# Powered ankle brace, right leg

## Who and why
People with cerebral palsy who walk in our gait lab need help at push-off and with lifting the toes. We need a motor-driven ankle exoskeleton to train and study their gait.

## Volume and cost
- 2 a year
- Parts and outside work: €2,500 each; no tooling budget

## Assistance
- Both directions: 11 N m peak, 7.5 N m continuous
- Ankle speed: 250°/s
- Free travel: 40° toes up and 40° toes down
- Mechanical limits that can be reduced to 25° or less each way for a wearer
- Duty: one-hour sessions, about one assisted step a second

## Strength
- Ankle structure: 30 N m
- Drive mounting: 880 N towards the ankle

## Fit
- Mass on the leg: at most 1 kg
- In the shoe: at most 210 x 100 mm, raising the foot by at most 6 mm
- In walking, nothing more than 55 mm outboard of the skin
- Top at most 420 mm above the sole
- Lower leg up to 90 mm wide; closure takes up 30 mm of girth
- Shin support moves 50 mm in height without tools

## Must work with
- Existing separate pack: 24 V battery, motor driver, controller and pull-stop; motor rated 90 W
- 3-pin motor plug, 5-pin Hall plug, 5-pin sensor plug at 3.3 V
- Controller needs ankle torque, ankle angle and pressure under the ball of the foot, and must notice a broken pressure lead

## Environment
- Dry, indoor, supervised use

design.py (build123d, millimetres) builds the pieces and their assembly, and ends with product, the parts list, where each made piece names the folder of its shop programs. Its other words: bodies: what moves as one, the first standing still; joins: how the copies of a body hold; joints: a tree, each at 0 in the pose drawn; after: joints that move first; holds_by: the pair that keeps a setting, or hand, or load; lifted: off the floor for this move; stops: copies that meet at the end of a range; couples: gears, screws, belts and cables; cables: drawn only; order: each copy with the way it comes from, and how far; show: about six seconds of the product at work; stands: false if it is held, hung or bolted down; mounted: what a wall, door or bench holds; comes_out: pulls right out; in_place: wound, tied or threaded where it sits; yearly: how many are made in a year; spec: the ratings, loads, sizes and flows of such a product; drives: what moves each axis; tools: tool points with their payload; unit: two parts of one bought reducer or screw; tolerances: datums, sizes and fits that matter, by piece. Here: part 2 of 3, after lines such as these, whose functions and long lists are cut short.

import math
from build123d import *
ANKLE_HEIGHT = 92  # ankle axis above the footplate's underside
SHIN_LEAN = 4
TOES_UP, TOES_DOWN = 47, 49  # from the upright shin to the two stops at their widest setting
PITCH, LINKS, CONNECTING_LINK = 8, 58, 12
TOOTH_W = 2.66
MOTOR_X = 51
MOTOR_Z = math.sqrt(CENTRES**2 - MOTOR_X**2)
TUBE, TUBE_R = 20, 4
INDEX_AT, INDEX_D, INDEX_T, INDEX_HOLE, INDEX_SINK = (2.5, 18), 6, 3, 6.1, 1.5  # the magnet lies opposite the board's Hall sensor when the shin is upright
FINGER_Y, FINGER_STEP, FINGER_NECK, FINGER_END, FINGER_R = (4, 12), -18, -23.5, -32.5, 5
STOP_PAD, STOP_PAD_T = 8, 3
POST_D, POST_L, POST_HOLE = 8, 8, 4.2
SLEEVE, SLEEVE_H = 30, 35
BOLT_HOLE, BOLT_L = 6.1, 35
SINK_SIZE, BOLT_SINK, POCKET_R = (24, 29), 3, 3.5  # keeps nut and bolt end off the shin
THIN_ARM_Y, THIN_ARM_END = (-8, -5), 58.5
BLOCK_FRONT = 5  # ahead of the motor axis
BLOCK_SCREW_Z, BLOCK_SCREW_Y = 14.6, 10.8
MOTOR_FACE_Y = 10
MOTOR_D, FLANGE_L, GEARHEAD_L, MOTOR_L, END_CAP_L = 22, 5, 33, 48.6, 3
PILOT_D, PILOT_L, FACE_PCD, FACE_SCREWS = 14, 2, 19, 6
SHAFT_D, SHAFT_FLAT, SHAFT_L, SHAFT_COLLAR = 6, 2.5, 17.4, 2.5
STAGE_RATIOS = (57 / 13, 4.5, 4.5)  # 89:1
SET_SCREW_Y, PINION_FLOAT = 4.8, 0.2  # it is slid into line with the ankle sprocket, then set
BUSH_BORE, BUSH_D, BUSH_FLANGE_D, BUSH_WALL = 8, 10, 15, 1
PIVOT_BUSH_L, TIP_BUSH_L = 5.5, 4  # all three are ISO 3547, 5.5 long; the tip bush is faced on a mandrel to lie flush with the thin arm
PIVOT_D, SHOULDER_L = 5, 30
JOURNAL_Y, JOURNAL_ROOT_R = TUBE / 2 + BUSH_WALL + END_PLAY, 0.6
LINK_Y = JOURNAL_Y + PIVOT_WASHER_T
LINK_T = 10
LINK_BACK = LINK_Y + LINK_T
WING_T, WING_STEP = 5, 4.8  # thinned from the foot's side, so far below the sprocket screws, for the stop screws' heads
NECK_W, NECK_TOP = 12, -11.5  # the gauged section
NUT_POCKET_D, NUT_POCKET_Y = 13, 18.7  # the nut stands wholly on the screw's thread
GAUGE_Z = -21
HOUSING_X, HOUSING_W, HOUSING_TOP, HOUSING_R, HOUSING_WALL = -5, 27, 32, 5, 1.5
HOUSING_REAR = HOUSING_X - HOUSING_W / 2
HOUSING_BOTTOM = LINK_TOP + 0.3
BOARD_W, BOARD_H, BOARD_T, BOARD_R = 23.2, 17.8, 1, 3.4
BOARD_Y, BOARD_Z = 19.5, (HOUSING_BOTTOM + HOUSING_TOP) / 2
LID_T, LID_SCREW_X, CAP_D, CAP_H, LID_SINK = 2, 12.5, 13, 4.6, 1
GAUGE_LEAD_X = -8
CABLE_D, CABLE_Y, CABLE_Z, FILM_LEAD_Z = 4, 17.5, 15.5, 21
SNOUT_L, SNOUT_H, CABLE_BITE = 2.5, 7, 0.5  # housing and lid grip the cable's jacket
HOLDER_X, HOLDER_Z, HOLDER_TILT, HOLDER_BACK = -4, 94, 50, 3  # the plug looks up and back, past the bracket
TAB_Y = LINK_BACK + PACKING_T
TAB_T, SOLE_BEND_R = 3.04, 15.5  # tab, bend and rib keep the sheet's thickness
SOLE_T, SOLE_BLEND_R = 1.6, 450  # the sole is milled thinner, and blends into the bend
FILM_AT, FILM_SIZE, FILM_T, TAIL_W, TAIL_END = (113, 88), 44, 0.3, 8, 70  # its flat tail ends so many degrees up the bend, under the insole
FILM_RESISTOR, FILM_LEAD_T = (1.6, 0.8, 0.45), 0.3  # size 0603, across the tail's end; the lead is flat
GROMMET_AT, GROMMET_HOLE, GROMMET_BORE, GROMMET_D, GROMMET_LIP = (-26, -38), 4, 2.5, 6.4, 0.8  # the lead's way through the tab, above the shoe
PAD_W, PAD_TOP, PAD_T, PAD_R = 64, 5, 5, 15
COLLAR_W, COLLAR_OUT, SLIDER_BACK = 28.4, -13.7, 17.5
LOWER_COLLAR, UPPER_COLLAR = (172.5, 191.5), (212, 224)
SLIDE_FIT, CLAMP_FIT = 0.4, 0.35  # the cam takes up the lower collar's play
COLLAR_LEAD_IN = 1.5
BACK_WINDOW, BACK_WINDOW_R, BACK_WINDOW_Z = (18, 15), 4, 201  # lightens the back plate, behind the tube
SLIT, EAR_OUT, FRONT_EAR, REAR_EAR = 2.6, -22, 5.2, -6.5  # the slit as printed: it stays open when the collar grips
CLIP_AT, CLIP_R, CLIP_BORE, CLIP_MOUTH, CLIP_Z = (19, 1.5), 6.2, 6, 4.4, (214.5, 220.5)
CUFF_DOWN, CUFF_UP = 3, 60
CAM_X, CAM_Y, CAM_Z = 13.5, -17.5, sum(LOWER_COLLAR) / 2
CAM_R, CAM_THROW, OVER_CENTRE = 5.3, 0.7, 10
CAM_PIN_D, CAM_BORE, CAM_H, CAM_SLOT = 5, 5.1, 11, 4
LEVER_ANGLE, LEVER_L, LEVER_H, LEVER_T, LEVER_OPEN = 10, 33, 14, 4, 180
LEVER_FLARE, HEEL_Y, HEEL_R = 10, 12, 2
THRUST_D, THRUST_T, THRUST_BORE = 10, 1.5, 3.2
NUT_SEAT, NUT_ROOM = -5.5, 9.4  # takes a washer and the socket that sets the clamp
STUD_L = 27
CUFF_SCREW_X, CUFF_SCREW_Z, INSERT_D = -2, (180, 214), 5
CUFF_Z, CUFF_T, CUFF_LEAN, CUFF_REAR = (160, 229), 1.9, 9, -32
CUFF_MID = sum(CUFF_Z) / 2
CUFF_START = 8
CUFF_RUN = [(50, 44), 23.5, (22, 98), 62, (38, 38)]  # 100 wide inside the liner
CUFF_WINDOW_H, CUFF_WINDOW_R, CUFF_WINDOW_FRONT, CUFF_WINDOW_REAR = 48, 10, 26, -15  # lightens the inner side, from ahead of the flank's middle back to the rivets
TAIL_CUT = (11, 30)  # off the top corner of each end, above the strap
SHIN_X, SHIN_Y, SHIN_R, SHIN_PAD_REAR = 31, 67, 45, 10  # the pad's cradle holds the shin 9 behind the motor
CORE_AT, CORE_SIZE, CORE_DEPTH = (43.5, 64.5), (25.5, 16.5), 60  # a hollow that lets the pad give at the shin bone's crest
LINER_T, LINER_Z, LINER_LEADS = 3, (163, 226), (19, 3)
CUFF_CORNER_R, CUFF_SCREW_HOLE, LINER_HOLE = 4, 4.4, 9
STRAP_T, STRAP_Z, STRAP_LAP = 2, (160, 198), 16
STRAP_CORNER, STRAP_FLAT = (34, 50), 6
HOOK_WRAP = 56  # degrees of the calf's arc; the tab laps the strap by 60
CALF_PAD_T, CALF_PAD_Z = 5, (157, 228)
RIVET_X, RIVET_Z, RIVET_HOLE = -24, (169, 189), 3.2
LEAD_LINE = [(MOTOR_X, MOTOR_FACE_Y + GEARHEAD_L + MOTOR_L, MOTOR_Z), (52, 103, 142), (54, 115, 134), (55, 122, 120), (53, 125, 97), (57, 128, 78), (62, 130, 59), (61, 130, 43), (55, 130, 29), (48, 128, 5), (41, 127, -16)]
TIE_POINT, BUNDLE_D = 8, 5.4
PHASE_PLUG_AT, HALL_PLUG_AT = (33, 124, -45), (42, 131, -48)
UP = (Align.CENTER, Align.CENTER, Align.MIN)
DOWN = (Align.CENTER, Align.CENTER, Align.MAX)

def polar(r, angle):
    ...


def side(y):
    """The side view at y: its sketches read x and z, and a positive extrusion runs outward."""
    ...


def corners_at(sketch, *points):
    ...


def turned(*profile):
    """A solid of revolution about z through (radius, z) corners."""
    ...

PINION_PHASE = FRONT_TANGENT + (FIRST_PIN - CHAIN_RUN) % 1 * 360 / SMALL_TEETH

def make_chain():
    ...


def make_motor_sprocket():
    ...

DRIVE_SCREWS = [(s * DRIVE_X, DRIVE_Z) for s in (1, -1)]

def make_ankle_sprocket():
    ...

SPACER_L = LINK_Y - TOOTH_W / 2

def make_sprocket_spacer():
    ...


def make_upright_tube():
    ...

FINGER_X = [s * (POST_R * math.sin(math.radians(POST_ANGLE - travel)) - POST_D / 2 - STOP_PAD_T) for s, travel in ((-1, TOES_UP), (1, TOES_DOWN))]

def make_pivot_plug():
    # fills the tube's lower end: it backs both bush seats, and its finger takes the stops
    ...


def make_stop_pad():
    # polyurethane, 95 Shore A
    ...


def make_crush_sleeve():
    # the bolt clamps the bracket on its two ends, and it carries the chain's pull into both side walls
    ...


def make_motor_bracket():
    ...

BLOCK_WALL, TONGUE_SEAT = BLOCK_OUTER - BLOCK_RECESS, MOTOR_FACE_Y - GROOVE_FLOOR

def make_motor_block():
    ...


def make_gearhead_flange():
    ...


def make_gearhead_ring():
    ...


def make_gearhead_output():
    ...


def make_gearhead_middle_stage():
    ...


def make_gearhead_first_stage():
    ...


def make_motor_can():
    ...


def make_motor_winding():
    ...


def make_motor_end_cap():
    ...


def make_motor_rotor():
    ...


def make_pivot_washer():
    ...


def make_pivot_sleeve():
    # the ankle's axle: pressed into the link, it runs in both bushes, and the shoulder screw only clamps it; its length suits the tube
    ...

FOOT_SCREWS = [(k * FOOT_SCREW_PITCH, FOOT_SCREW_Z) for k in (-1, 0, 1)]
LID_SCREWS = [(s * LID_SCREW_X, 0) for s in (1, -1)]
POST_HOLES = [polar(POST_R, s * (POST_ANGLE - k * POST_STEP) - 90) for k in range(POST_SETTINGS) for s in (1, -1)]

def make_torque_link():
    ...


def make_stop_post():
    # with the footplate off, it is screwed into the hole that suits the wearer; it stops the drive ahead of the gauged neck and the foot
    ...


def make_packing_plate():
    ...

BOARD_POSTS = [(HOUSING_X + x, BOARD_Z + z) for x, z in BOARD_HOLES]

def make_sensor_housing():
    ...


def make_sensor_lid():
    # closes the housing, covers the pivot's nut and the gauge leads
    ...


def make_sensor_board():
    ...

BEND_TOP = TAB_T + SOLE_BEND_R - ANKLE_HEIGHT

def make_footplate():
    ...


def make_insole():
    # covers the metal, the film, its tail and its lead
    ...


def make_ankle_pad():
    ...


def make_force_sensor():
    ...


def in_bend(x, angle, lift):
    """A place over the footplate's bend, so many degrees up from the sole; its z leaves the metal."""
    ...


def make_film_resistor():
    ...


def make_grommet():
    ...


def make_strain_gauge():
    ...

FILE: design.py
# ---------------------------------------------------------------- cuff

def make_cuff_slider():
    half, back_wall = COLLAR_W / 2, (TUBE + SLIDE_FIT) / 2
    lower_h, foot_end = LOWER_COLLAR[1] - LOWER_COLLAR[0], MOTOR_Z + SLEEVE_H / 2 + CUFF_DOWN
    with BuildPart() as slider:
        for (low, high), fit in ((LOWER_COLLAR, CLAMP_FIT), (UPPER_COLLAR, SLIDE_FIT)):
            with BuildSketch(Plane.XY.offset(low)) as collar:
                with Locations((0, COLLAR_OUT)):
                    Rectangle(COLLAR_W, SLIDER_BACK - COLLAR_OUT, align=(Align.CENTER, Align.MIN))
                fillet(collar.vertices().group_by(Axis.Y)[0], 2)
                RectangleRounded(TUBE + fit, TUBE + fit, TUBE_R + fit / 2, mode=Mode.SUBTRACT)
            extrude(amount=high - low)
        chamfer([e for face in slider.faces().filter_by(Axis.Z) if face.normal_at().Z < 0 for e in face.inner_wires().edges()], COLLAR_LEAD_IN)
        with Locations((0, back_wall + 0.3, LOWER_COLLAR[1])):  # back plate
            Box(COLLAR_W, SLIDER_BACK - back_wall - 0.3, UPPER_COLLAR[0] + COLLAR_LEAD_IN - LOWER_COLLAR[1], align=(Align.CENTER, Align.MIN, Align.MIN))
        with BuildSketch(side(SLIDER_BACK)):
            with Locations((0, BACK_WINDOW_Z)):
                RectangleRounded(*BACK_WINDOW, BACK_WINDOW_R)
        extrude(amount=SLIDER_BACK - back_wall, mode=Mode.SUBTRACT)
        with Locations((-6, back_wall + 0.3, foot_end)):  # foot that keeps the cuff off the motor
            Box(10, SLIDER_BACK - back_wall - 0.3, LOWER_COLLAR[0] + COLLAR_LEAD_IN - foot_end, align=(Align.CENTER, Align.MIN, Align.MIN))
        chamfer(slider.faces().sort_by(Axis.Z)[0].edges().sort_by(Axis.Y)[0], COLLAR_LEAD_IN)
        with BuildSketch(Plane.XY.offset(LOWER_COLLAR[0])):  # clamp ears, haunched to the collar's corners
            Polygon((2 - half, COLLAR_OUT), (REAR_EAR, EAR_OUT), (FRONT_EAR + 1, EAR_OUT), (half - 2, COLLAR_OUT), align=None)
        extrude(amount=lower_h)
        chamfer(slider.faces().sort_by(Axis.Y)[0].edges().filter_by(Axis.X), 1.5)
        with Locations((0, 0, CAM_Z)):
            Box(SLIT, 2 * TUBE, lower_h, align=(Align.CENTER, Align.MAX, Align.CENTER), mode=Mode.SUBTRACT)
        with Locations((CAM_X, CAM_Y, CAM_Z)):  # room for the cam
            Cylinder(CAM_R + CAM_THROW + 0.5, CAM_H + 1, mode=Mode.SUBTRACT)
        with BuildSketch(Plane.YZ.offset(FRONT_EAR)):
            with Locations((CAM_Y, CAM_Z)):
                Circle(THRUST_D / 2 + 0.3)
                Rectangle(THRUST_D, THRUST_D + 0.6, align=(Align.MAX, Align.CENTER))
        extrude(amount=CAM_X - FRONT_EAR, mode=Mode.SUBTRACT)
        with BuildSketch(Plane.YZ.offset(NUT_SEAT)):
            with Locations((CAM_Y, CAM_Z)):
                Circle(NUT_ROOM / 2)
                Rectangle(THRUST_D, NUT_ROOM, align=(Align.MAX, Align.CENTER))
        extrude(amount=-half, mode=Mode.SUBTRACT)
        with Locations(Plane.YZ):
            with Locations((CAM_Y, CAM_Z)):
                Hole(1.7)
        with BuildSketch(Plane.XY.offset(CLIP_Z[0])) as clips:  # open clips for a cable sheath
            for s in (1, -1):
                with Locations((s * CLIP_AT[0], s * CLIP_AT[1])):
                    Circle(CLIP_R)
                    Circle(CLIP_BORE / 2, mode=Mode.SUBTRACT)
                    with Locations((s * CLIP_R, 0)):
                        Rectangle(2 * CLIP_R, CLIP_MOUTH, mode=Mode.SUBTRACT)
            fillet([v for v in clips.vertices() if abs(abs(v.Y - math.copysign(CLIP_AT[1], v.X)) - CLIP_MOUTH / 2) < 0.01], 1)
        extrude(amount=CLIP_Z[1] - CLIP_Z[0])
        with BuildSketch(side(SLIDER_BACK)):  # for the two heat-set inserts
            with Locations(*CUFF_SCREWS):
                Circle(INSERT_D / 2)
        extrude(amount=SLIDER_BACK - TUBE / 2, mode=Mode.SUBTRACT)
    return slider.part


# The lever is drawn about its pin; the blade runs along +y.
CAM_CENTRE = polar(CAM_THROW, 180 + OVER_CENTRE + LEVER_ANGLE)
LEVER_FACE, LEVER_LEAN = CAM_CENTRE.X + CAM_R, math.radians(LEVER_ANGLE)
HEEL_X = (COLLAR_W / 2 + HEEL_R - CAM_X - HEEL_Y * math.sin(LEVER_LEAN)) / math.cos(LEVER_LEAN)
SLOT_END = LEVER_FACE * math.tan(LEVER_LEAN) + 1.5 / math.cos(LEVER_LEAN)


def lever_plan():
    back = LEVER_FACE - LEVER_T
    with BuildSketch() as plan:
        with Locations(CAM_CENTRE):
            Circle(CAM_R)
        with Locations((LEVER_FACE, CAM_CENTRE.Y)):
            Rectangle(LEVER_T, LEVER_L + 1, align=(Align.MAX, Align.MIN))
        with Locations((HEEL_X, HEEL_Y)):
            Circle(HEEL_R)  # lies on the collar, past centre
        fillet(corners_at(plan, *((back, y) for y in (CAM_R, HEEL_Y - HEEL_R, HEEL_Y + HEEL_R))), 1.8)
    return plan.sketch


def lever_side():
    nose = LEVER_L - LEVER_H / 2
    upper = [(-2 * CAM_R, CAM_H / 2), (LEVER_FLARE, CAM_H / 2), (nose, LEVER_H / 2)]
    with BuildSketch() as blade:
        Polygon(*((y, -z) for y, z in upper), *reversed(upper), align=None)
        with Locations((nose, 0)):
            Circle(LEVER_H / 2)
    return blade.sketch


def make_cam_lever():
    plan, blade = lever_plan(), lever_side()
    with BuildPart() as lever:
        extrude(plan, amount=LEVER_H / 2, both=True)
        with BuildSketch(Plane.YZ):
            add(blade)
        extrude(amount=2 * CAM_R, both=True, mode=Mode.INTERSECT)
        with Locations((0, SLOT_END, 0)):  # slot for the stud; its floor is the open stop
            Box(4 * CAM_R, 4 * CAM_R, CAM_SLOT, align=(Align.CENTER, Align.MAX, Align.CENTER), mode=Mode.SUBTRACT)
        Hole(CAM_BORE / 2)
    return lever.part


def make_cam_pin():
    with BuildPart() as pin:
        Cylinder(CAM_PIN_D / 2, CAM_H)
        chamfer(pin.edges().filter_by(GeomType.CIRCLE), 0.3)
        with Locations(Plane.YZ):
            Hole(1.5)  # M3
    return pin.part


def make_thrust_washer():
    with BuildPart() as washer:
        Cylinder(THRUST_D / 2, THRUST_T, align=UP)
        Hole(THRUST_BORE / 2)
    return washer.part


def trace(start, run, inset=0):
    """Follows a run from start, heading +x and turning left. Gives each stretch's points, inset to the left of it."""
    point, heading, stretches = Vector(*start), 0, []
    for step in run:
        if isinstance(step, tuple):
            radius, angle = step
            centre = point + polar(radius, heading + 90)
            stretches.append([centre + polar(radius - inset, heading - 90 + angle * k / 2) for k in range(3)])
            heading += angle
            point = centre + polar(radius, heading - 90)
        else:
            stretches.append([point + polar(step * k, heading) + polar(inset, heading + 90) for k in range(2)])
            point += polar(step, heading)
    return stretches


def band(start, run, inset, thickness):
    """The section of a strip that follows a run."""
    outer, inner = trace(start, run, inset), trace(start, run, inset + thickness)
    with BuildSketch() as strip:
        with BuildLine():
            for points in (*outer, *inner, (outer[0][0], inner[0][0]), (outer[-1][-1], inner[-1][-1])):
                (ThreePointArc if len(points) == 3 else Line)(*points)
        make_face()
    return strip.sketch


CUFF_PLANE = Plane(Location((0, 0, CUFF_MID), (0, -CUFF_LEAN, 0)))
CUFF_INNER_Y = trace((CUFF_START, SLIDER_BACK), CUFF_RUN)[-1][-1].Y
SHELL_START, SHELL_RUN = (CUFF_START - 60, SLIDER_BACK), [60, *CUFF_RUN, 40]
CUFF_SCREWS = [(CUFF_SCREW_X, z) for z in CUFF_SCREW_Z]
LINER_START = (CUFF_START - LINER_LEADS[0], SLIDER_BACK)
LINER_RUN = [LINER_LEADS[0], *CUFF_RUN, LINER_LEADS[1]]
# Strap, hook tab and calf pad are drawn about the cuff's rear edge, and turned round when placed.
STRAP_SPAN = CUFF_INNER_Y + STRAP_T - SLIDER_BACK
STRAP_BACK_R = STRAP_CORNER[0] + (STRAP_SPAN / 2 - STRAP_CORNER[0] - STRAP_FLAT * math.sin(math.radians(STRAP_CORNER[1]))) / math.cos(math.radians(STRAP_CORNER[1]))
# Strap and pad stop short of the cuff by the slack run: 38 of take-up, which closes the cuff from 103 to under 80 front to back.
SLACK_RUN = [STRAP_FLAT / 2, STRAP_CORNER, STRAP_FLAT]
STRAP_END = Location(trace((0, 0), SLACK_RUN)[-1][-1], (0, 0, STRAP_CORNER[1]))
CALF_BENDS = [(STRAP_BACK_R, 180 - 2 * STRAP_CORNER[1]), STRAP_FLAT, STRAP_CORNER]
CALF_RUN = [*CALF_BENDS, STRAP_FLAT / 2]
STRAP_RUN = [*CALF_BENDS, STRAP_LAP + STRAP_FLAT / 2]
HOOK_RUN = [STRAP_LAP + STRAP_FLAT / 2, *SLACK_RUN[1:], (STRAP_BACK_R, HOOK_WRAP)]
STRAP_HOLES = [(CUFF_REAR - RIVET_X, z - STRAP_Z[0]) for z in RIVET_Z]
RIVET_GRIP = STRAP_T + CUFF_T + 1


INNER_FLANK = 4  # its place in the shell's run


def inner_flank():
    """An upright plane through the flank's level line half-way up; its x runs to the rear."""
    start, end = (CUFF_PLANE.from_local_coords(p) for p in trace(SHELL_START, SHELL_RUN)[INNER_FLANK])
    start, end = (p + CUFF_PLANE.z_dir * (CUFF_MID - p.Z) / CUFF_PLANE.z_dir.Z for p in (start, end))
    return Plane((start + end) / 2, x_dir=end - start, z_dir=(end - start).cross(Vector(0, 0, 1)))


def cuff_side():
    """The side view, open to the front."""
    (low, high), (wide, tall) = CUFF_Z, TAIL_CUT
    with BuildSketch() as view:
        Polygon((CUFF_REAR, low), (100, low), (100, high), (CUFF_REAR + wide, high), (CUFF_REAR, high - tall), align=None)
        fillet(view.vertices().filter_by(lambda v: v.X < 0), CUFF_CORNER_R)
    return view.sketch


def make_cuff():
    section, view, flank = band(SHELL_START, SHELL_RUN, 0, CUFF_T), cuff_side(), inner_flank()
    with BuildPart() as cuff:
        with BuildSketch(CUFF_PLANE):
            add(section)
        extrude(amount=60, both=True)
        with BuildSketch(side(0)):
            add(view)
        extrude(amount=-150, mode=Mode.INTERSECT)
        for plane, end, long in ((flank, (-CUFF_WINDOW_FRONT, 0), 70), (side(CUFF_INNER_Y), (CUFF_WINDOW_REAR, CUFF_MID), 40)):  # each end of the window is square to the sheet
            with BuildSketch(plane):
                with Locations(end):
                    RectangleRounded(long, CUFF_WINDOW_H, CUFF_WINDOW_R, align=(Align.MIN, Align.CENTER))
            extrude(amount=35, both=True, mode=Mode.SUBTRACT)
        with Locations(side(SLIDER_BACK)):
            with Locations(*CUFF_SCREWS):
                Hole(CUFF_SCREW_HOLE / 2, 2 * CUFF_T)
            with Locations(*((RIVET_X, z) for z in RIVET_Z)):
                Hole(RIVET_HOLE / 2)
    return cuff.part


def make_cuff_liner():
    section = band(LINER_START, LINER_RUN, CUFF_T, LINER_T)
    with BuildPart() as liner:
        with BuildSketch(CUFF_PLANE):
            add(section)
        extrude(amount=60, both=True)
        with Locations((CUFF_REAR, 0, LINER_Z[0])):
            Box(150, 150, LINER_Z[1] - LINER_Z[0], align=Align.MIN, mode=Mode.INTERSECT)
        with Locations(side(SLIDER_BACK + CUFF_T)):  # the screws' heads lie in these, below the foam's face
            with Locations(*CUFF_SCREWS):
                Hole(LINER_HOLE / 2, 2 * LINER_T)
    return liner.part


def cuff_bore():
    """The room inside the liner, on the cuff's leaning plane."""
    stretches = trace(LINER_START, LINER_RUN, CUFF_T + LINER_T)
    with BuildSketch() as bore:
        with BuildLine():
            for points in (*stretches, (stretches[-1][-1], stretches[0][0])):
                (ThreePointArc if len(points) == 3 else Line)(*points)
        make_face()
    return bore.sketch


def shin_pad_core():
    with BuildSketch() as core:
        with Locations(CORE_AT):
            SlotOverall(*CORE_SIZE, rotation=90)
    return core.sketch


def make_shin_pad():
    # firm EVA: it fills the cuff's nose, so that push-off bears on it and the motor stays clear of the shin
    bore, core = cuff_bore(), shin_pad_core()
    with BuildPart() as pad:
        with BuildSketch(CUFF_PLANE):
            add(bore)
        extrude(amount=60, both=True)
        with Locations((SHIN_PAD_REAR, 0, LINER_Z[0])):
            Box(150, 150, LINER_Z[1] - LINER_Z[0], align=Align.MIN, mode=Mode.INTERSECT)
        with Locations((SHIN_X - SHIN_R, SHIN_Y, CUFF_MID)):
            Hole(SHIN_R)
        with BuildSketch(Plane.XY.offset(LINER_Z[1])):
            add(core)
        extrude(amount=-CORE_DEPTH, mode=Mode.SUBTRACT)
    return pad.part


def make_strap():
    section = band((0, 0), STRAP_RUN, 0, STRAP_T)
    with BuildPart() as strap:
        with BuildSketch(Plane(STRAP_END)):
            add(section)
        extrude(amount=STRAP_Z[1] - STRAP_Z[0], dir=(0, 0, 1))
        with Locations(side(STRAP_SPAN)):
            with Locations(*STRAP_HOLES):
                Cylinder(RIVET_HOLE / 2, 3 * STRAP_T, mode=Mode.SUBTRACT)
    return strap.part


def make_calf_pad():
    section = band((0, 0), CALF_RUN, STRAP_T, CALF_PAD_T)
    with BuildPart() as pad:
        with BuildSketch(Plane(STRAP_END)):
            add(section)
        extrude(amount=CALF_PAD_Z[1] - CALF_PAD_Z[0], dir=(0, 0, 1))
    return pad.part


def make_hook_tab():
    # webbing on the cuff's inner end, with hook tape on its last 40; it is pulled tight and pressed onto the strap's loop face
    section = band((-STRAP_LAP, 0), HOOK_RUN, -STRAP_T, STRAP_T)
    with BuildPart() as tab:
        extrude(section, amount=STRAP_Z[1] - STRAP_Z[0], dir=(0, 0, 1))
        with Locations(side(0)):
            with Locations(*STRAP_HOLES):
                Cylinder(RIVET_HOLE / 2, 3 * STRAP_T, mode=Mode.SUBTRACT)
    return tab.part


# ---------------------------------------------------------------- plugs and standard parts

SENSOR_PLUG, PHASE_PLUG, HALL_PLUG, FILM_PLUG = (12, 5, 14), (12, 6, 14), (12, 5, 9), (6, 3, 12)  # wide, thick, long
HOLDER_WALL = 1.5


def plug(size, pins):
    """A shrouded, keyed plug; the leads enter at z = 0 and the mouth looks along +z."""
    wide, thick, long = size
    with BuildPart() as part:
        Box(wide, thick, long, align=UP)
        with Locations((0, 0, long)):
            Box(wide - 1.6, thick - 1.4, long / 2, align=DOWN, mode=Mode.SUBTRACT)
        with Locations((wide / 4, thick / 2 - 0.5, long)):
            Box(0.8, 1, long / 2, align=DOWN)  # the key
        with Locations((0, 0, long / 2)):
            with GridLocations((wide - 2) / pins, 0, pins, 1):
                Cylinder(0.3, long / 3, align=UP)
    return part.part


def make_sensor_plug():
    return plug(SENSOR_PLUG, 5)


def make_phase_plug():
    return plug(PHASE_PLUG, 3)


def make_hall_plug():
    return plug(HALL_PLUG, 5)


def make_film_plug():
    with BuildPart() as pair:  # plug and socket, mated
        Box(*FILM_PLUG, align=UP)
        with Locations((0, 0, FILM_PLUG[2] / 2)):
            Box(FILM_PLUG[0] + 1, FILM_PLUG[1], FILM_PLUG[2] / 2, align=UP)
    return pair.part


def make_plug_holder():
    # on the tube's inner face
    wide, thick, long = SENSOR_PLUG
    with BuildPart() as holder:
        with Locations((0, 0, -HOLDER_BACK)):
            Box(wide + 0.3 + 2 * HOLDER_WALL, thick + 0.3 + 2 * HOLDER_WALL, long, align=UP)
        fillet(holder.edges().filter_by(Axis.Z).group_by(Axis.Y)[-1], HOLDER_WALL)
        Box(wide + 0.3, thick + 0.3, long, align=UP, mode=Mode.SUBTRACT)
        Hole((CABLE_D - CABLE_BITE / 2) / 2)  # the cable clicks in from the side and is held by its jacket
        Box(CABLE_D - 2 * CABLE_BITE, 2 * thick, 3 * long, align=(Align.CENTER, Align.MIN, Align.CENTER), mode=Mode.SUBTRACT)
    return holder.part


def make_cable_tie():
    with BuildPart() as tie:
        Cylinder(BUNDLE_D / 2 + 1, 2.5)
        with Locations((-BUNDLE_D / 2, 0, 0)):
            Box(4, 4.5, 4, align=(Align.MAX, Align.CENTER, Align.CENTER))
        Hole(BUNDLE_D / 2)
    return tie.part


def flanged_bush(length):
    """The flange's underside lies on z = 0."""
    with BuildPart() as bush:
        with Locations((0, 0, BUSH_WALL)):
            Cylinder(BUSH_D / 2, length, align=DOWN)
        chamfer(bush.edges().sort_by(Axis.Z)[0], 0.3)
        Cylinder(BUSH_FLANGE_D / 2, BUSH_WALL, align=UP)
        Hole(BUSH_BORE / 2)
        fillet(bush.edges().group_by(Axis.Z)[-1].sort_by(SortBy.RADIUS)[0], 0.9 * BUSH_WALL)
    return bush.part


def screw(d, length, head, socket, depth):
    """head: its (radius, z) corners from the shank outward and up."""
    body = turned((0, -length), (0.38 * d, -length), (d / 2, 0.12 * d - length), *head, (0, head[-1][1]))
    with BuildPart() as part:
        add(body)
        with BuildSketch(Plane.XY.offset(head[-1][1])):
            RegularPolygon(socket / 2, 6, major_radius=False)
        extrude(amount=-depth, mode=Mode.SUBTRACT)
    return part.part


def button_screw(d, length, across, high, socket, lobes=False):
    with BuildPart() as part:
        with BuildSketch(Plane.XZ):
            with BuildLine():
                Polyline((0.2 * across, high), (0, high), (0, -length), (0.38 * d, -length), (d / 2, 0.12 * d - length), (d / 2, 0), (across / 2, 0), (across / 2, 0.15 * high))
                RadiusArc((across / 2, 0.15 * high), (0.2 * across, high), -0.58 * across)
            make_face()
        revolve(axis=Axis.Z)
        with BuildSketch(Plane.XY.offset(high)):
            if lobes:  # hexalobular
                Circle(0.75 * socket)
                with PolarLocations(0.8 * socket, 6):
                    Circle(0.26 * socket, mode=Mode.SUBTRACT)
            else:
                RegularPolygon(socket / 2, 6, major_radius=False)
        extrude(amount=-0.6 * high, mode=Mode.SUBTRACT)
    return part.part


def hex_nut(d, flats, body, high=None):
    """high: over the nylon ring of a lock nut."""
    crown = [(0.47 * flats, body), (0.47 * flats, high - 0.5), (0.4 * flats, high), (d / 2, high)] if high else [(d / 2, body)]
    blank = turned((d / 2, 0), (flats / 2, 0), (0.58 * flats, 0.08 * flats), (0.58 * flats, body - 0.08 * flats), (flats / 2, body), *crown)
    with BuildPart() as nut:
        with BuildSketch():
            RegularPolygon(flats / 2, 6, major_radius=False)
        extrude(amount=high or body)
        add(blank, mode=Mode.INTERSECT)
    return nut.part


def washer(bore, outside, thick):
    return turned((bore / 2, 0), (outside / 2, 0), (outside / 2, thick), (bore / 2, thick))


def make_shoulder_screw():
    # the head bears on z = 0; neck 3 x 2, thread M4 x 6
    end = -SHOULDER_L
    return screw(4, SHOULDER_L + 8, [(2, end - 2), (1.5, end - 2), (1.5, end), (PIVOT_D / 2 - 0.01, end), (PIVOT_D / 2 - 0.01, 0), (4.5, 0), (4.5, 3.6), (4.1, 4)], 2.5, 2)


def make_bracket_bolt():
    blank = turned((0, -BOLT_L), (2.3, -BOLT_L), (3, 0.7 - BOLT_L), (3, 0), (7.1, 0), (7.1, 1.1), (5, 2), (5.8, 2), (5.8, 6), (4.8, 6.6), (3.8, 6.6), (3.6, 6.1), (0, 6.1))
    with BuildPart() as bolt:
        add(blank)
        with BuildSketch(Plane.XY.offset(2)):
            Circle(8)
            RegularPolygon(5, 6, major_radius=False, mode=Mode.SUBTRACT)
        extrude(amount=5, mode=Mode.SUBTRACT)
    return bolt.part


def make_bracket_nut():
    with BuildPart() as nut:
        with BuildSketch():
            RegularPolygon(5, 6, major_radius=False)
        extrude(amount=6)
        Cone(15.1, 4.75, 6, align=UP, mode=Mode.INTERSECT)
        Cylinder(7.1, 1.1, align=UP)
        with Locations((0, 0, 1.1)):
            Cone(7.1, 5, 0.9, align=UP)
        Hole(3)
    return nut.part


def make_rivet():
    with BuildPart() as rivet:
        with BuildSketch(Plane.XZ):
            with BuildLine():
                Polyline((2.6, 0), (1.5, 0), (1.5, -RIVET_GRIP), (2.6, -RIVET_GRIP))
                RadiusArc((2.6, -RIVET_GRIP), (0, -RIVET_GRIP - 1.8), 2.8)
                Line((0, -RIVET_GRIP - 1.8), (0, 1.8))
                RadiusArc((0, 1.8), (2.6, 0), 2.8)
            make_face()
        revolve(axis=Axis.Z)
    return rivet.part


# ---------------------------------------------------------------- assembly

SHIN = Location((0, 0, ANKLE_HEIGHT), (0, -SHIN_LEAN, 0))
FOOT = Location((0, 0, ANKLE_HEIGHT))
OUTWARD, INWARD, FORWARD, BACKWARD = (90, 0, 0), (-90, 0, 0), (0, 90, 0), (0, -90, 0)
MOTOR = SHIN * Location((MOTOR_X, MOTOR_FACE_Y, MOTOR_Z), OUTWARD)
SHAFT = MOTOR * Rot(0, 0, PINION_PHASE)
CALF = SHIN * Location((CUFF_REAR, CUFF_INNER_Y, 0), (0, 0, 180))
RIVETS = [(y, z) for y in (SLIDER_BACK - STRAP_T, CUFF_INNER_Y - CUFF_T) for z in RIVET_Z]  # outer faces of the two laps
PLUG_Y = TUBE / 2 + HOLDER_WALL + 0.15 + SENSOR_PLUG[1] / 2
SOCKET = Location((HOLDER_X, PLUG_Y, HOLDER_Z), (0, -HOLDER_TILT, 0))

FILM_PLUG_AT = (GROMMET_AT[0], TAB_Y - FILM_PLUG[1] / 2, GROMMET_AT[1] + 6)


def lead_way(k):
    return (Vector(LEAD_LINE[min(k + 1, len(LEAD_LINE) - 1)]) - Vector(LEAD_LINE[k - 1])).normalized() if k else Vector(0, 1, 0)


if __name__ == "__main__":
    spacer, gauge, rivet = make_sprocket_spacer(), make_strain_gauge(), make_rivet()
    pivot_bush, stop_pad, stop_post, stop_screw = flanged_bush(PIVOT_BUSH_L), make_stop_pad(), make_stop_post(), button_screw(4, 12, 7.6, 2.2, 2.5)
    motor_screw = screw(2, 6, [(1, 0), (1.9, 0), (1.9, 1.8), (1.75, 2)], 1.5, 1.1)
    cuff_screw = button_screw(4, 8, 7.6, 2.2, 2.5)
    board_screw = screw(2.2, 9.5, [(1.1, 0), (2.1, 0), (2.1, 1), (1.4, 1.8)], 1.5, 1)
    block_screw, lid_screw = button_screw(3, 25, 5.7, 1.65, 2), button_screw(3, 8, 5.7, 1.65, 2)
    sprocket_screw, foot_screw = button_screw(5, 25, 9.5, 2.75, 3, lobes=True), button_screw(5, 12, 9.5, 2.75, 3)
    clamp_washer, rivet_washer, insert = washer(3.2, 9, 0.8), washer(3.2, 7, 0.5), turned((2, 0), (INSERT_D / 2, 0), (INSERT_D / 2, -6), (2, -6))
    both_sides = [(-1, OUTWARD), (1, INWARD)]
    assembly = Compound(children=[
        SHIN * make_upright_tube(),  # Upright tube-1
        SHIN * Location((0, 0, MOTOR_Z), OUTWARD) * make_crush_sleeve(),  # Crush sleeve-1
        SHIN * Location((0, 0, MOTOR_Z)) * make_motor_bracket(),  # Motor bracket-1
        SHIN * Location((0, -SLEEVE / 2, MOTOR_Z), OUTWARD) * washer(6.4, 18, 1.6),  # Bracket washer-1
        SHIN * Location((0, -SLEEVE / 2 - 1.6, MOTOR_Z), (90, 0, 10)) * make_bracket_bolt(),  # Bracket bolt-1
        SHIN * Location((0, SLEEVE / 2 - BOLT_SINK, MOTOR_Z), INWARD) * make_bracket_nut(),  # Bracket nut-1
        MOTOR * make_motor_block(),  # Motor block-1
        *[SHIN * Location((MOTOR_X + BLOCK_FRONT, BLOCK_SCREW_Y, MOTOR_Z + s * BLOCK_SCREW_Z), FORWARD) * block_screw for s in (1, -1)],  # Block screw
        *[MOTOR * Location((0, 0, BLOCK_WALL)) * place * motor_screw for place in PolarLocations(FACE_PCD / 2, FACE_SCREWS)],  # Motor screw
        MOTOR * make_gearhead_flange(),  # Gearhead flange-1
        MOTOR * make_gearhead_ring(),  # Gearhead ring-1
        SHAFT * make_gearhead_output(),  # Gearhead output-1
        MOTOR * make_gearhead_middle_stage(),  # Gearhead middle stage-1
        MOTOR * make_gearhead_first_stage(),  # Gearhead first stage-1
        MOTOR * make_motor_can(),  # Motor can-1
        MOTOR * make_motor_winding(),  # Motor winding-1
        MOTOR * make_motor_end_cap(),  # Motor end cap-1
        MOTOR * make_motor_rotor(),  # Motor rotor-1
        SHAFT * Location((0, 0, MOTOR_FACE_Y)) * make_motor_sprocket(),  # Motor sprocket-1
        SHAFT * Location((SHAFT_FLAT + 3, 0, MOTOR_FACE_Y - SET_SCREW_Y), FORWARD) * screw(3, 3, [(1.5, 0)], 1.5, 1.2),  # Set screw-1
        SHIN * Location((MOTOR_X, THIN_ARM_Y[1], MOTOR_Z), INWARD) * flanged_bush(TIP_BUSH_L),  # Tip bush-1
        SHIN * Rot(*OUTWARD) * make_chain(),  # Chain-1
        *[SHIN * Location((0, s * TUBE / 2, 0), way) * pivot_bush for s, way in both_sides],  # Pivot bush
        SHIN * make_pivot_plug(),  # Pivot plug-1
        *[SHIN * Location((x, sum(FINGER_Y) / 2, FINGER_END + STOP_PAD / 2), way) * stop_pad for x, way in ((FINGER_X[1], FORWARD), (FINGER_X[0], BACKWARD))],  # Stop pad
        SHIN * Location((INDEX_AT[0], TUBE / 2 - INDEX_SINK, INDEX_AT[1]), INWARD) * turned((0, 0), (INDEX_D / 2, 0), (INDEX_D / 2, INDEX_T), (0, INDEX_T)),  # Index magnet-1
        FOOT * Rot(*OUTWARD) * make_pivot_sleeve(),  # Pivot sleeve-1
        FOOT * Location((0, -JOURNAL_Y, 0), OUTWARD) * make_pivot_washer(),  # Pivot washer-1
        FOOT * Location((0, -LINK_Y, 0), OUTWARD) * make_shoulder_screw(),  # Shoulder screw-1
        FOOT * Location((0, NUT_POCKET_Y, 0), INWARD) * washer(4.3, 12, 1),  # Pivot nut washer-1
        FOOT * Location((0, NUT_POCKET_Y + 1, 0), INWARD) * hex_nut(4, 7, 3.2, 5),  # Pivot nut-1
        FOOT * make_torque_link(),  # Torque link-1
        *[FOOT * Location((p.X, LINK_Y - POST_L / 2, p.Y), OUTWARD) * stop_post for p in POST_HOLES[:2]],  # Stop post
        *[FOOT * Location((p.X, LINK_Y + WING_T, p.Y), INWARD) * stop_screw for p in POST_HOLES[:2]],  # Stop screw
        *[FOOT * Location((s * NECK_W / 2, LINK_Y + LINK_T / 2, GAUGE_Z), way) * gauge for s, way in ((1, FORWARD), (-1, BACKWARD))],  # Strain gauge
        FOOT * Rot(*OUTWARD) * make_ankle_sprocket(),  # Ankle sprocket-1
        *[FOOT * Location((x, LINK_Y - SPACER_L / 2, z), OUTWARD) * spacer for x, z in DRIVE_SCREWS],  # Sprocket spacer
        *[FOOT * Location((x, -TOOTH_W / 2, z), OUTWARD) * sprocket_screw for x, z in DRIVE_SCREWS],  # Sprocket screw
        FOOT * make_sensor_housing(),  # Sensor housing-1
        FOOT * Location((HOUSING_X, BOARD_Y, BOARD_Z), (-90, 0, 180)) * make_sensor_board(),  # Sensor board-1
        FOOT * make_sensor_lid(),  # Sensor lid-1
        *[FOOT * Location((x, LINK_BACK + LID_T - LID_SINK, z), INWARD) * board_screw for x, z in BOARD_POSTS],  # Board screw
        *[FOOT * Location((x, LINK_BACK + LID_T, z), INWARD) * lid_screw for x, z in LID_SCREWS],  # Lid screw
        FOOT * Location((0, TAB_Y, 0), OUTWARD) * make_packing_plate(),  # Packing plate-1
        FOOT * make_footplate(),  # Footplate-1
        *[FOOT * Location((x, TAB_Y + TAB_T, z), INWARD) * foot_screw for x, z in FOOT_SCREWS],  # Footplate screw
        FOOT * Location((0, TAB_Y + TAB_T + PAD_T, 0), OUTWARD) * make_ankle_pad(),  # Ankle pad-1
        FOOT * make_force_sensor(),  # Force sensor-1
        FOOT * in_bend(FILM_AT[0], TAIL_END - 10, FILM_T) * make_film_resistor(),  # Film resistor-1
        FOOT * make_insole(),  # Insole-1
        FOOT * Location((GROMMET_AT[0], TAB_Y + TAB_T / 2, GROMMET_AT[1]), OUTWARD) * make_grommet(),  # Grommet-1
        FOOT * Location(FILM_PLUG_AT) * make_film_plug(),  # Film plug-1
        SHIN * SOCKET * make_plug_holder(),  # Plug holder-1
        SHIN * SOCKET * make_sensor_plug(),  # Sensor plug-1
        SHIN * Location(PHASE_PLUG_AT, (180, 0, 0)) * make_phase_plug(),  # Phase plug-1
        SHIN * Location(HALL_PLUG_AT, (180, 0, 0)) * make_hall_plug(),  # Hall plug-1
        SHIN * Location(Plane(LEAD_LINE[TIE_POINT], x_dir=Vector(0, 1, 0).cross(-lead_way(TIE_POINT)), z_dir=-lead_way(TIE_POINT))) * make_cable_tie(),  # Cable tie-1
        SHIN * make_cuff_slider(),  # Cuff slider-1
        *[SHIN * Location((CUFF_SCREW_X, SLIDER_BACK, z), INWARD) * insert for z in CUFF_SCREW_Z],  # Insert
        SHIN * make_cuff(),  # Cuff-1
        *[SHIN * Location((CUFF_SCREW_X, SLIDER_BACK + CUFF_T, z), INWARD) * cuff_screw for z in CUFF_SCREW_Z],  # Cuff screw
        SHIN * make_cuff_liner(),  # Cuff liner-1
        SHIN * make_shin_pad(),  # Shin pad-1
        CALF * Location((0, 0, STRAP_Z[0])) * make_strap(),  # Strap-1
        CALF * Location((0, 0, CALF_PAD_Z[0])) * make_calf_pad(),  # Calf pad-1
        CALF * Location((0, 0, STRAP_Z[0])) * make_hook_tab(),  # Hook tab-1
        *[SHIN * Location((RIVET_X, y + lap, z), way) * rivet_washer for y, z in RIVETS for lap, way in ((0, OUTWARD), (STRAP_T + CUFF_T, INWARD))],  # Rivet washer
        *[SHIN * Location((RIVET_X, y - 0.5, z), OUTWARD) * rivet for y, z in RIVETS],  # Rivet
        SHIN * Location((CAM_X, CAM_Y, CAM_Z), (0, 0, -LEVER_ANGLE)) * make_cam_lever(),  # Cam lever-1
        SHIN * Location((CAM_X, CAM_Y, CAM_Z)) * make_cam_pin(),  # Cam pin-1
        *[SHIN * Location((x, CAM_Y, CAM_Z), way) * clamp_washer for x, way in ((FRONT_EAR, FORWARD), (NUT_SEAT, BACKWARD))],  # Clamp washer
        SHIN * Location((FRONT_EAR + 0.8, CAM_Y, CAM_Z), FORWARD) * make_thrust_washer(),  # Thrust washer-1
        SHIN * Location((CAM_X + 2, CAM_Y, CAM_Z), FORWARD) * turned((0, 0), (1.5, 0), (1.5, 0.35 - STUD_L), (1.15, -STUD_L), (0, -STUD_L)),  # Clamp stud-1
        SHIN * Location((NUT_SEAT - 0.8, CAM_Y, CAM_Z), (0, -90, 90)) * hex_nut(3, 5.5, 2.4, 4),  # Clamp nut-1
    ])


# ---------------------------------------------------------------- product

def spot(frame, *point):
    return [round(v, 3) for v in (frame * Location(point)).position]


def way(frame, *direction):
    return [round(v, 5) for v in (frame * Location(direction)).position - frame.position]


def route(body, frame, points):
    """Cable points with their headings."""
    return [[body, spot(frame, *p), way(frame, *Vector(d).normalized())] for p, d in points]


def motor_lead(k, d, colour, plug_at, pin):
    """Lead k of the eight, twisted round the bundle's line, to its pin."""
    points = []
    for n, p in enumerate(LEAD_LINE):
        heading = lead_way(n)
        across = Plane(p, x_dir=heading.cross(Vector(1, 0, 0)), z_dir=heading)
        points.append((across.from_local_coords(polar(BUNDLE_D / 2 - 0.8, 45 * k + 35 * n)), heading))
    points.append((Vector(plug_at) + Vector(pin, 0, 0), (0, 0, -1)))
    return {"d": d, "finish": f"{colour} plastic", "through": route("shin", SHIN, points)}


def gauge_lead(s):
    """From the gauge on that side of the neck, up the lid's groove to the board."""
    x, y = GAUGE_LEAD_X + s / 2, LINK_BACK + 0.5
    over_neck = [((3, y + 0.2, -15), (-1, 0, 0.2))] if s > 0 else []
    return {"d": 0.8, "finish": "red plastic", "through": route("foot", FOOT, [
        ((s * (NECK_W / 2 + 0.7), LINK_Y + LINK_T / 2 + 1, GAUGE_Z + 2), (0, 1, 0.3)), *over_neck, ((x, y, -10), (0, 0, 1)),
        ((x, y, HOUSING_BOTTOM + 1.5), (0, 0, 1)), ((x, BOARD_Y + BOARD_T, BOARD_Z - 6), (0, -1, 0))])}


def film_lead():
    """Bonded flat to the plate: from the film's tail back along the bend under the insole, up the tab under the ankle pad, and through the grommet into the plug."""
    (x, z), lift, angle, inside = GROMMET_AT, FILM_LEAD_T / 2 + 0.05, TAIL_END - 4, TAB_Y + TAB_T
    bend = [(in_bend(along, angle, over).position, (-1, 0, 0)) for along, over in ((FILM_AT[0], FILM_T + lift), (FILM_AT[0] - 2 * TAIL_W, lift), (x + 12, lift))]
    return {"d": FILM_LEAD_T, "finish": "black plastic", "through": route("foot", FOOT, [
        *bend, ((x, inside + lift, BEND_TOP + 4), (0, 0, 1)), ((x, inside + lift, z - 8), (0, 0, 1)), ((x, inside + GROMMET_LIP + 2 * lift, z - GROMMET_D / 2), (0, 0, 1)),
        ((x, inside, z), (0, -1, 0)), ((x, TAB_Y, z), (0, -1, 0)), ((x, FILM_PLUG_AT[1], z + 2), (0, 0, 1)), (FILM_PLUG_AT, (0, 0, 1))])}


def sensor_cable():
    """Out of the housing, in a loop behind the tube, and round a bend of three diameters into the plug."""
    bend = 3 * CABLE_D
    x, y, z = (SOCKET * Location((-bend, 0, -HOLDER_BACK))).position
    return {"d": CABLE_D, "finish": "black rubber", "through": [
        *route("foot", FOOT, [((HOUSING_REAR + 7, CABLE_Y, CABLE_Z), (-1, 0, 0)), ((HOUSING_REAR - SNOUT_L - 2, CABLE_Y, CABLE_Z), (-1, 0, 0))]),
        *route("shin", SHIN, [((-43, 14, 33), (-0.6, 0, 0.8)), ((-54, 14, 56), (0, 0, 1)), ((-40, 14, z - bend), (1, 0, 0)), ((x, y, z - bend), (1, 0, 0)), ((x + bend, y, z), (0, 0, 1))]),
        *route("shin", SHIN * SOCKET, [((0, 0, -HOLDER_BACK), (0, 0, 1)), ((0, 0, 0), (0, 0, 1))])]}


def thread(male, d, pitch, start, end):
    return {"male": male, "d": d, "pitch": pitch, "from": list(start), "to": list(end)}


def made(name, material, finish, **more):
    return {name: {"folder": name.lower().replace(" ", "_"), "material": material, "finish": finish, **more}}


def bought(name, what, material, finish, grams, **more):
    return {name: {"bought": what, "material": material, "finish": finish, "grams": grams, **more}}


def copies(name, count):
    return [f"{name}-{k + 1}" for k in range(count)]


def put(names, direction, travel):
    return {"put": names if isinstance(names, list) else [names], "from": direction, "travel": travel}


GEARMOTOR = "brushless planetary gear motor 22 mm, 24 V, 90 W, 89:1, 3.5 N m peak, with Hall sensors"
COMPOSITE = "mild steel strip with sintered bronze and PTFE lining"
AL, BLACK, PAINTED = "aluminium 6061-T6", "#232324 plastic", "#1e1d1e paint"
OUT, IN = [0, -1, 0], [0, 1, 0]
ALONG, AHEAD, ASTERN = way(SHIN, 0, 0, 1), way(SHIN, 1, 0, 0), way(SHIN, -1, 0, 0)
MOTOR_AT = spot(MOTOR, 0, 0, 0)
GEARMOTOR_PARTS = ["Gearhead flange-1", "Gearhead ring-1", "Gearhead output-1", "Gearhead middle stage-1", "Gearhead first stage-1", "Motor can-1", "Motor winding-1", "Motor end cap-1", "Motor rotor-1"]
CUFF_PARTS = ["Cuff slider-1", "Cuff-1", "Cuff liner-1", "Shin pad-1", "Strap-1", "Calf pad-1", "Hook tab-1", "Cam pin-1", "Thrust washer-1", "Clamp stud-1", "Clamp nut-1",
              *copies("Insert", 2), *copies("Cuff screw", 2), *copies("Clamp washer", 2), *copies("Rivet", 4), *copies("Rivet washer", 8)]
FOOT_PARTS = ["Torque link-1", "Ankle sprocket-1", "Pivot sleeve-1", "Pivot washer-1", "Shoulder screw-1", "Pivot nut washer-1", "Pivot nut-1", "Sensor housing-1", "Sensor board-1", "Sensor lid-1",
              "Packing plate-1", "Footplate-1", "Ankle pad-1", "Force sensor-1", "Film resistor-1", "Film plug-1", "Grommet-1", "Insole-1", *copies("Footplate screw", 3),
              *(c for name in ("Strain gauge", "Sprocket spacer", "Sprocket screw", "Stop post", "Stop screw", "Board screw", "Lid screw") for c in copies(name, 2))]

product = {
    "name": "Chain-drive ankle exoskeleton",
    "yearly": 2,
    "pieces": {
        **made("Upright tube", "aluminium 7075-T6", PAINTED),
        **made("Crush sleeve", AL, "aluminium"),
        **made("Motor bracket", AL, "aluminium"),
        **made("Motor block", AL, "aluminium"),
        **made("Motor sprocket", "steel C45", "blackened steel"),
        **made("Ankle sprocket", "steel C45", "blackened steel"),
        **made("Sprocket spacer", AL, "black anodised aluminium"),
        **made("Pivot plug", "aluminium 7075-T6", PAINTED),
        **made("Stop pad", "TPU", "black rubber"),
        **made("Stop post", AL, "black anodised aluminium"),
        **made("Pivot washer", "stainless steel 303", "stainless steel"),
        **made("Pivot sleeve", "alloy steel 42CrMo4", "blackened steel"),
        **made("Torque link", "aluminium 7075-T6", "aluminium"),
        **made("Sensor housing", "PETG", BLACK),
        **made("Sensor lid", "PETG", BLACK),
        **made("Sensor board", "FR4", "green plastic"),
        **made("Packing plate", AL, PAINTED),
        **made("Footplate", "aluminium 7075-T6", PAINTED),
        **made("Ankle pad", "foam", "black foam"),
        **made("Insole", "foam", "black foam"),
        **made("Plug holder", "PETG", BLACK),
        **made("Cuff slider", "PETG", BLACK),
        **made("Cam lever", AL, PAINTED),
        **made("Cam pin", "stainless steel 303", "stainless steel", threads=[thread(False, 3, 0.5, (-CAM_PIN_D / 2, 0, 0), (CAM_PIN_D / 2, 0, 0))]),
        **made("Thrust washer", "acetal (POM)", "black plastic"),
        **made("Cuff", "aluminium 7075-T6", "#2b2b2d paint"),
        **made("Cuff liner", "foam", "black foam"),
        **made("Shin pad", "foam", "black foam"),
        **made("Strap", "fabric", "black fabric"),
        **made("Calf pad", "foam", "black foam"),
        **made("Hook tab", "fabric", "black fabric"),
        **bought("Gearhead flange", GEARMOTOR, "stainless steel", "stainless steel", 15, threads=[thread(False, 2, 0.4, p.position, p.position - Vector(0, 0, FLANGE_L - 0.3)) for p in PolarLocations(FACE_PCD / 2, FACE_SCREWS)]),
        **bought("Gearhead ring", GEARMOTOR, "steel", "blackened steel", 26),
        **bought("Gearhead output", GEARMOTOR, "hardened steel", "steel", 16),
        **bought("Gearhead middle stage", GEARMOTOR, "hardened steel", "steel", 10),
        **bought("Gearhead first stage", GEARMOTOR, "hardened steel", "steel", 10),
        **bought("Motor can", GEARMOTOR, "stainless steel", "stainless steel", 25),
        **bought("Motor winding", GEARMOTOR, "copper and iron", "copper", 68),
        **bought("Motor end cap", GEARMOTOR, "aluminium", "grey plastic", 10),
        **bought("Motor rotor", GEARMOTOR, "steel and magnet", "steel", 22),
        **bought("Chain", f"roller chain 05B-1, simplex, {LINKS} pitches, with connecting link", "steel", "blackened steel", 83),
        **bought("Pivot bush", "flanged composite bush 8 x 10 x 5.5, flange 15", COMPOSITE, "tin-plated steel", 1.9),
        **bought("Tip bush", f"flanged composite bush 8 x 10 x 5.5, flange 15, faced to {TIP_BUSH_L} long", COMPOSITE, "tin-plated steel", 1.6),
        **bought("Shoulder screw", "shoulder screw 5 x 30, M4, stainless", "stainless steel", "stainless steel", 7, threads=[thread(True, 4, 0.7, (0, 0, -SHOULDER_L - 2), (0, 0, -SHOULDER_L - 8))]),
        **bought("Bracket bolt", f"hex flange bolt M6 x {BOLT_L}, class 8.8, zinc plated, DIN 6921", "steel, class 8.8", "zinc steel", 12, threads=[thread(True, 6, 1, (0, 0, 18 - BOLT_L), (0, 0, -BOLT_L))]),
        **bought("Bracket nut", "flange nut M6, smooth, class 8, zinc plated, DIN 6923", "steel, class 8", "zinc steel", 3.8, threads=[thread(False, 6, 1, (0, 0, 0), (0, 0, 6))]),
        **bought("Pivot nut washer", "large or penny washer ISO7093 M4, 12 x 1, zinc steel", "mild steel", "zinc steel", 0.77),
        **bought("Bracket washer", "large or penny washer ISO7093 M6, 18 x 1.6, zinc steel", "mild steel", "zinc steel", 2.79),
        **bought("Clamp washer", "large or penny washer ISO7093 M3, 9 x 0.8, zinc steel", "mild steel", "zinc steel", 0.35),
        **bought("Strain gauge", "foil strain gauge tee rosette, 2 x 350 ohm half bridge", "polyimide", "#b8762a plastic", 0.05),
        **bought("Force sensor", "film force sensor 44 x 44 with flat tail, 450 N", "polyester", "grey plastic", 1, flexible=True),
        **bought("Film resistor", "chip resistor 100 kohm, 1%, 0.1 W, 0603", "ceramic", "black plastic", 0.002),
        **bought("Grommet", "rubber grommet for a 4 mm hole, 4 x 2.5, 3 mm panel", "rubber", "black rubber", 0.08),
        **bought("Film plug", "keyed inline connector pair, 2 pins, 1.25 mm, 1 A", "pa66", "black plastic", 0.4),
        **bought("Sensor plug", "keyed cable plug, 5 pins, 2 mm, 2 A", "pa66", "black plastic", 0.8),
        **bought("Phase plug", "keyed cable plug MR30, 3 pins, 15 A", "pa66", "black plastic", 2),
        **bought("Hall plug", "keyed cable plug, 5 pins, 2 mm, 2 A", "pa66", "white plastic", 0.6),
        **bought("Cable tie", "cable tie 2.5 x 100, nylon, 80 N", "pa66", "black plastic", 0.2, flexible=True),
        "Index magnet": {"bought": f"MAGNET {INDEX_D}x{INDEX_T}"},
        "Block screw": {"bought": "ISO7380 M3x25", "finish": "zinc steel"},
        "Motor screw": {"bought": "ISO4762 M2x6", "finish": "stainless steel"},
        "Set screw": {"bought": "ISO4026 M3x3"},
        "Pivot nut": {"bought": "ISO10511 M4"},
        "Sprocket screw": {"bought": "ISO7380 M5x25", "finish": "zinc steel"},
        "Stop screw": {"bought": "ISO7380 M4x12"},
        "Footplate screw": {"bought": "ISO7380 M5x12", "finish": "zinc steel"},
        "Board screw": {"bought": "TAPPING 2.2x9.5"},
        "Lid screw": {"bought": "ISO7380 M3x8"},
        "Insert": {"bought": "INSERT M4x6"},
        "Cuff screw": {"bought": "ISO7380 M4x8"},
        "Rivet": {"bought": f"RIVET 3x{RIVET_GRIP:g}"},
        "Rivet washer": {"bought": "ISO7089 M3"},
        "Clamp stud": {"bought": f"ROD M3x{STUD_L}"},
        "Clamp nut": {"bought": "ISO10511 M3"},
    },
    "bodies": {
        "shin": ["Upright tube-1"],
        "foot": FOOT_PARTS,
        "output": ["Gearhead output-1", "Motor sprocket-1", "Set screw-1"],
        "middle stage": ["Gearhead middle stage-1"],
        "first stage": ["Gearhead first stage-1"],
        "rotor": ["Motor rotor-1"],
        "cuff": CUFF_PARTS,
        "lever": ["Cam lever-1"],
    },
    # Thread-locker holds the bracket's nut, the set screw, the motor, block, sprocket, stop and footplate screws, and the stud in the cam pin.
    "joins": [
        ["Crush sleeve-1", "Upright tube-1", "glue"],
        ["Motor bracket-1", "Upright tube-1", "glue"],  # the bolt clamps it; a bead of epoxy round the top seals the setting, and is cut away to take up wear
        ["Pivot plug-1", "Upright tube-1", "glue"],  # it cures on a ground mandrel through both walls; then the four seats are reamed through as one
        *[[bush, seat, "press"] for bush in copies("Pivot bush", 2) for seat in ("Upright tube-1", "Pivot plug-1")],  # with a shim in the hub's slot
        *[[pad, "Pivot plug-1", "glue"] for pad in copies("Stop pad", 2)],
        ["Index magnet-1", "Upright tube-1", "glue"],
        ["Tip bush-1", "Motor bracket-1", "press"],
        ["Pivot sleeve-1", "Torque link-1", "press"],
        *[[gauge, "Torque link-1", "glue"] for gauge in copies("Strain gauge", 2)],
        *[[piece, "Footplate-1", "glue"] for piece in ("Ankle pad-1", "Force sensor-1", "Insole-1", "Film plug-1")],  # only the plug's lower half, the film's, is glued; the board's half pulls off upward and frees the footplate
        ["Film resistor-1", "Force sensor-1", "solder"],  # on the tail's two tabs
        ["Plug holder-1", "Upright tube-1", "glue"],
        ["Sensor plug-1", "Plug holder-1", "glue"],
        *[[insert, "Cuff slider-1", "press"] for insert in copies("Insert", 2)],  # knurled, and melted in
        ["Cuff liner-1", "Cuff-1", "glue"],
        ["Shin pad-1", "Cuff liner-1", "glue"],
        ["Calf pad-1", "Strap-1", "sew"],
    ],
    "joints": [
        {"name": "ankle", "type": "hinge", "on": "shin", "moves": "foot", "at": spot(FOOT, 0, 0, 0), "axis": IN, "range": [-TOES_UP - SHIN_LEAN, TOES_DOWN - SHIN_LEAN], "lifted": True},
        *[{"name": body, "type": "hinge", "on": "shin", "moves": body, "at": MOTOR_AT, "axis": IN} for body in ("output", "middle stage", "first stage", "rotor")],
        {"name": "cuff height", "type": "slide", "on": "shin", "moves": "cuff", "at": spot(SHIN, 0, 0, CAM_Z), "axis": ALONG, "range": [-CUFF_DOWN, CUFF_UP],
         "comes_out": True, "after": {"clamp lever": LEVER_OPEN}, "holds_by": ["Cuff slider-1", "Upright tube-1"]},
        {"name": "clamp lever", "type": "hinge", "on": "cuff", "moves": "lever", "at": spot(SHIN, CAM_X, CAM_Y, CAM_Z), "axis": way(SHIN, 0, 0, -1), "range": [0, LEVER_OPEN],
         "holds_by": ["Cam lever-1", "Thrust washer-1"]},
    ],
    "stops": [
        {"joint": "ankle", "at": -TOES_UP - SHIN_LEAN, "between": ["Stop post-2", "Stop pad-2"]},
        {"joint": "ankle", "at": TOES_DOWN - SHIN_LEAN, "between": ["Stop post-1", "Stop pad-1"]},
        {"joint": "cuff height", "at": -CUFF_DOWN, "between": ["Cuff slider-1", "Motor bracket-1"]},
        {"joint": "clamp lever", "at": 0, "between": ["Cam lever-1", "Cuff slider-1"]},
        {"joint": "clamp lever", "at": LEVER_OPEN, "between": ["Cam lever-1", "Clamp stud-1"]},
    ],
    "couples": [
        {"follows": "output", "drive": "ankle", "between": ["Motor sprocket-1", "Ankle sprocket-1"], "belt": "Chain-1"},
        {"follows": "middle stage", "drive": "output", "ratio": STAGE_RATIOS[2], "between": ["Gearhead middle stage-1", "Gearhead output-1"], "unit": True},
        {"follows": "first stage", "drive": "middle stage", "ratio": STAGE_RATIOS[1], "between": ["Gearhead first stage-1", "Gearhead middle stage-1"], "unit": True},
        {"follows": "rotor", "drive": "first stage", "ratio": STAGE_RATIOS[0], "between": ["Motor rotor-1", "Gearhead first stage-1"], "unit": True},
    ],
    # 2.4 N m continuous and 3.5 N m peak at the gearhead, through 30:8 at 95%; 16,300 rpm at the motor
    "drives": [{"joint": "ankle", "by": ["Motor winding-1", "Motor rotor-1"], "rated": 8.5, "peak": 12.5, "speed": 290, "brake": False}],
    # In swing it carries the wearer's foot and shoe.
    "tools": [{"on": "Footplate-1", "at": [55, 70, SOLE_T], "payload_kg": 1.3}],
    # Battery, fuse, pull-stop, driver and controller are in a pack of their own; the stop cuts the 24 V to the driver.
    # 24 V, 3 A rated and limited to 4.5 A, the gearhead's peak: the pack's driver -> phase plug -> three 0.5 mm2 leads -> motor winding.
    # 5 V, 30 mA: the driver -> Hall plug -> five leads (supply, ground, three signals) -> Hall sensors in the end cap.
    # 3.3 V, 20 mA: the controller -> sensor plug -> five-core cable (supply, ground, torque, pressure, index) -> sensor board,
    #   which feeds the two rosettes by three-core leads and the force sensor, through 10 kohm, by a flat two-core lead. No brake, no fan.
    # 100 kohm lies across the film, at its tail: an unloaded film reads 3.0 V and a broken lead 3.3 V; over 3.15 V the controller reports the fault.
    # The board's Hall sensor passes the tube's magnet when the shin stands upright. The controller gives no torque until it has seen this index;
    #   from there it counts the motor's Hall steps, checks and corrects the count at each later pass, and keeps the ankle short of the two stop posts, which are set for the wearer.
    "cables": [
        *[motor_lead(k, 1.5, colour, PHASE_PLUG_AT, pin) for k, colour, pin in ((0, "red", -3.3), (3, "black", 0), (5, "white", 3.3))],
        *[motor_lead(k, 1.1, colour, HALL_PLUG_AT, pin) for k, colour, pin in ((1, "green", -4), (2, "blue", 4), (4, "red", 2), (6, "black", -2), (7, "white", 0))],
        sensor_cable(),
        gauge_lead(1),
        gauge_lead(-1),
        film_lead(),
        {"d": 0.8, "finish": "black plastic", "through": route("foot", FOOT, [
            ((*FILM_PLUG_AT[:2], FILM_PLUG_AT[2] + FILM_PLUG[2]), (0, 0, 1)), ((*FILM_PLUG_AT[:2], 8), (0, 0, 1)),
            ((HOUSING_REAR - 2, CABLE_Y, FILM_LEAD_Z), (1, 0, 0)), ((HOUSING_REAR + 2, CABLE_Y, FILM_LEAD_Z), (1, 0, 0)), ((HOUSING_REAR + 5, BOARD_Y, FILM_LEAD_Z), (0.5, 1, 0))])},
    ],
    "order": [
        {"put": ["Upright tube-1"]},
        put("Crush sleeve-1", OUT, 25),
        {"group": "plug", "steps": [
            {"put": ["Pivot plug-1"]},
            put("Stop pad-1", AHEAD, 10),
            put("Stop pad-2", ASTERN, 10)]},
        put("@plug", way(SHIN, 0, 0, -1), 40),
        put("Pivot bush-1", OUT, 10),
        put("Pivot bush-2", IN, 10),
        put("Index magnet-1", IN, 10),
        {"group": "bracket", "steps": [
            {"put": ["Motor bracket-1"]},
            {"put": ["Tip bush-1"], "path": [[0, 4, 0], [20, 0, 0]]}]},
        put("@bracket", ALONG, 165),
        put("Bracket washer-1", OUT, 10),
        put("Bracket bolt-1", OUT, 50),

        {"group": "drive", "steps": [
            {"put": GEARMOTOR_PARTS},
            put("Motor block-1", OUT, 25),
            put(copies("Motor screw", FACE_SCREWS), OUT, 25),
            put("Motor sprocket-1", OUT, 20),
            put("Set screw-1", way(SHAFT, 1, 0, 0), 15)]},
        put("@drive", IN, 30),
        put(copies("Block screw", 2), AHEAD, 30),
        put("Ankle sprocket-1", way(SHIN, 0, 0, -1), 70),
        {"group": "link", "steps": [
            {"put": ["Torque link-1"]},
            put("Pivot sleeve-1", OUT, 10),
            put(copies("Strain gauge", 2), IN, 12),
            put(copies("Stop post", 2), OUT, 10),
            put(copies("Stop screw", 2), IN, 20),
            put(copies("Sprocket spacer", 2), OUT, 10)]},
        put("@link", IN, 35),
        put("Pivot washer-1", OUT, 10),
        put("Shoulder screw-1", OUT, 45),
        put("Pivot nut washer-1", IN, 15),
        put("Pivot nut-1", IN, 15),
        put(copies("Sprocket screw", 2), OUT, 40),
        {"put": ["Chain-1"], "in_place": "threaded"},  # it is closed with the bracket down on its slots
        put("Bracket nut-1", IN, 20),  # tightened with the bracket pushed up, until the front run gives 3 mm
        {"group": "sensor box", "steps": [
            {"put": ["Sensor housing-1"]},
            put("Sensor board-1", IN, 10),
            put("Sensor lid-1", IN, 10),
            put(copies("Board screw", 2), IN, 15)]},
        put("@sensor box", IN, 20),
        put(copies("Lid screw", 2), IN, 15),
        {"group": "foot piece", "steps": [
            {"put": ["Footplate-1"]},
            put("Grommet-1", IN, 10),
            put("Force sensor-1", [0, 0.7, 0.7], 30),
            put("Film resistor-1", [0, 0.7, 0.7], 10),
            put("Insole-1", [0, 0.7, 0.7], 30),
            put("Film plug-1", OUT, 10)]},
        put("Packing plate-1", IN, 10),
        put("@foot piece", IN, 20),
        put(copies("Footplate screw", 3), IN, 25),
        put("Ankle pad-1", IN, 10),
        {"group": "socket", "steps": [{"put": ["Plug holder-1"]}, put("Sensor plug-1", way(SHIN * SOCKET, 0, 0, 1), 15)]},
        put("@socket", IN, 10),
        put(["Phase plug-1", "Hall plug-1"], [0, 1, 0], 15),
        {"put": ["Cable tie-1"], "in_place": "tied"},
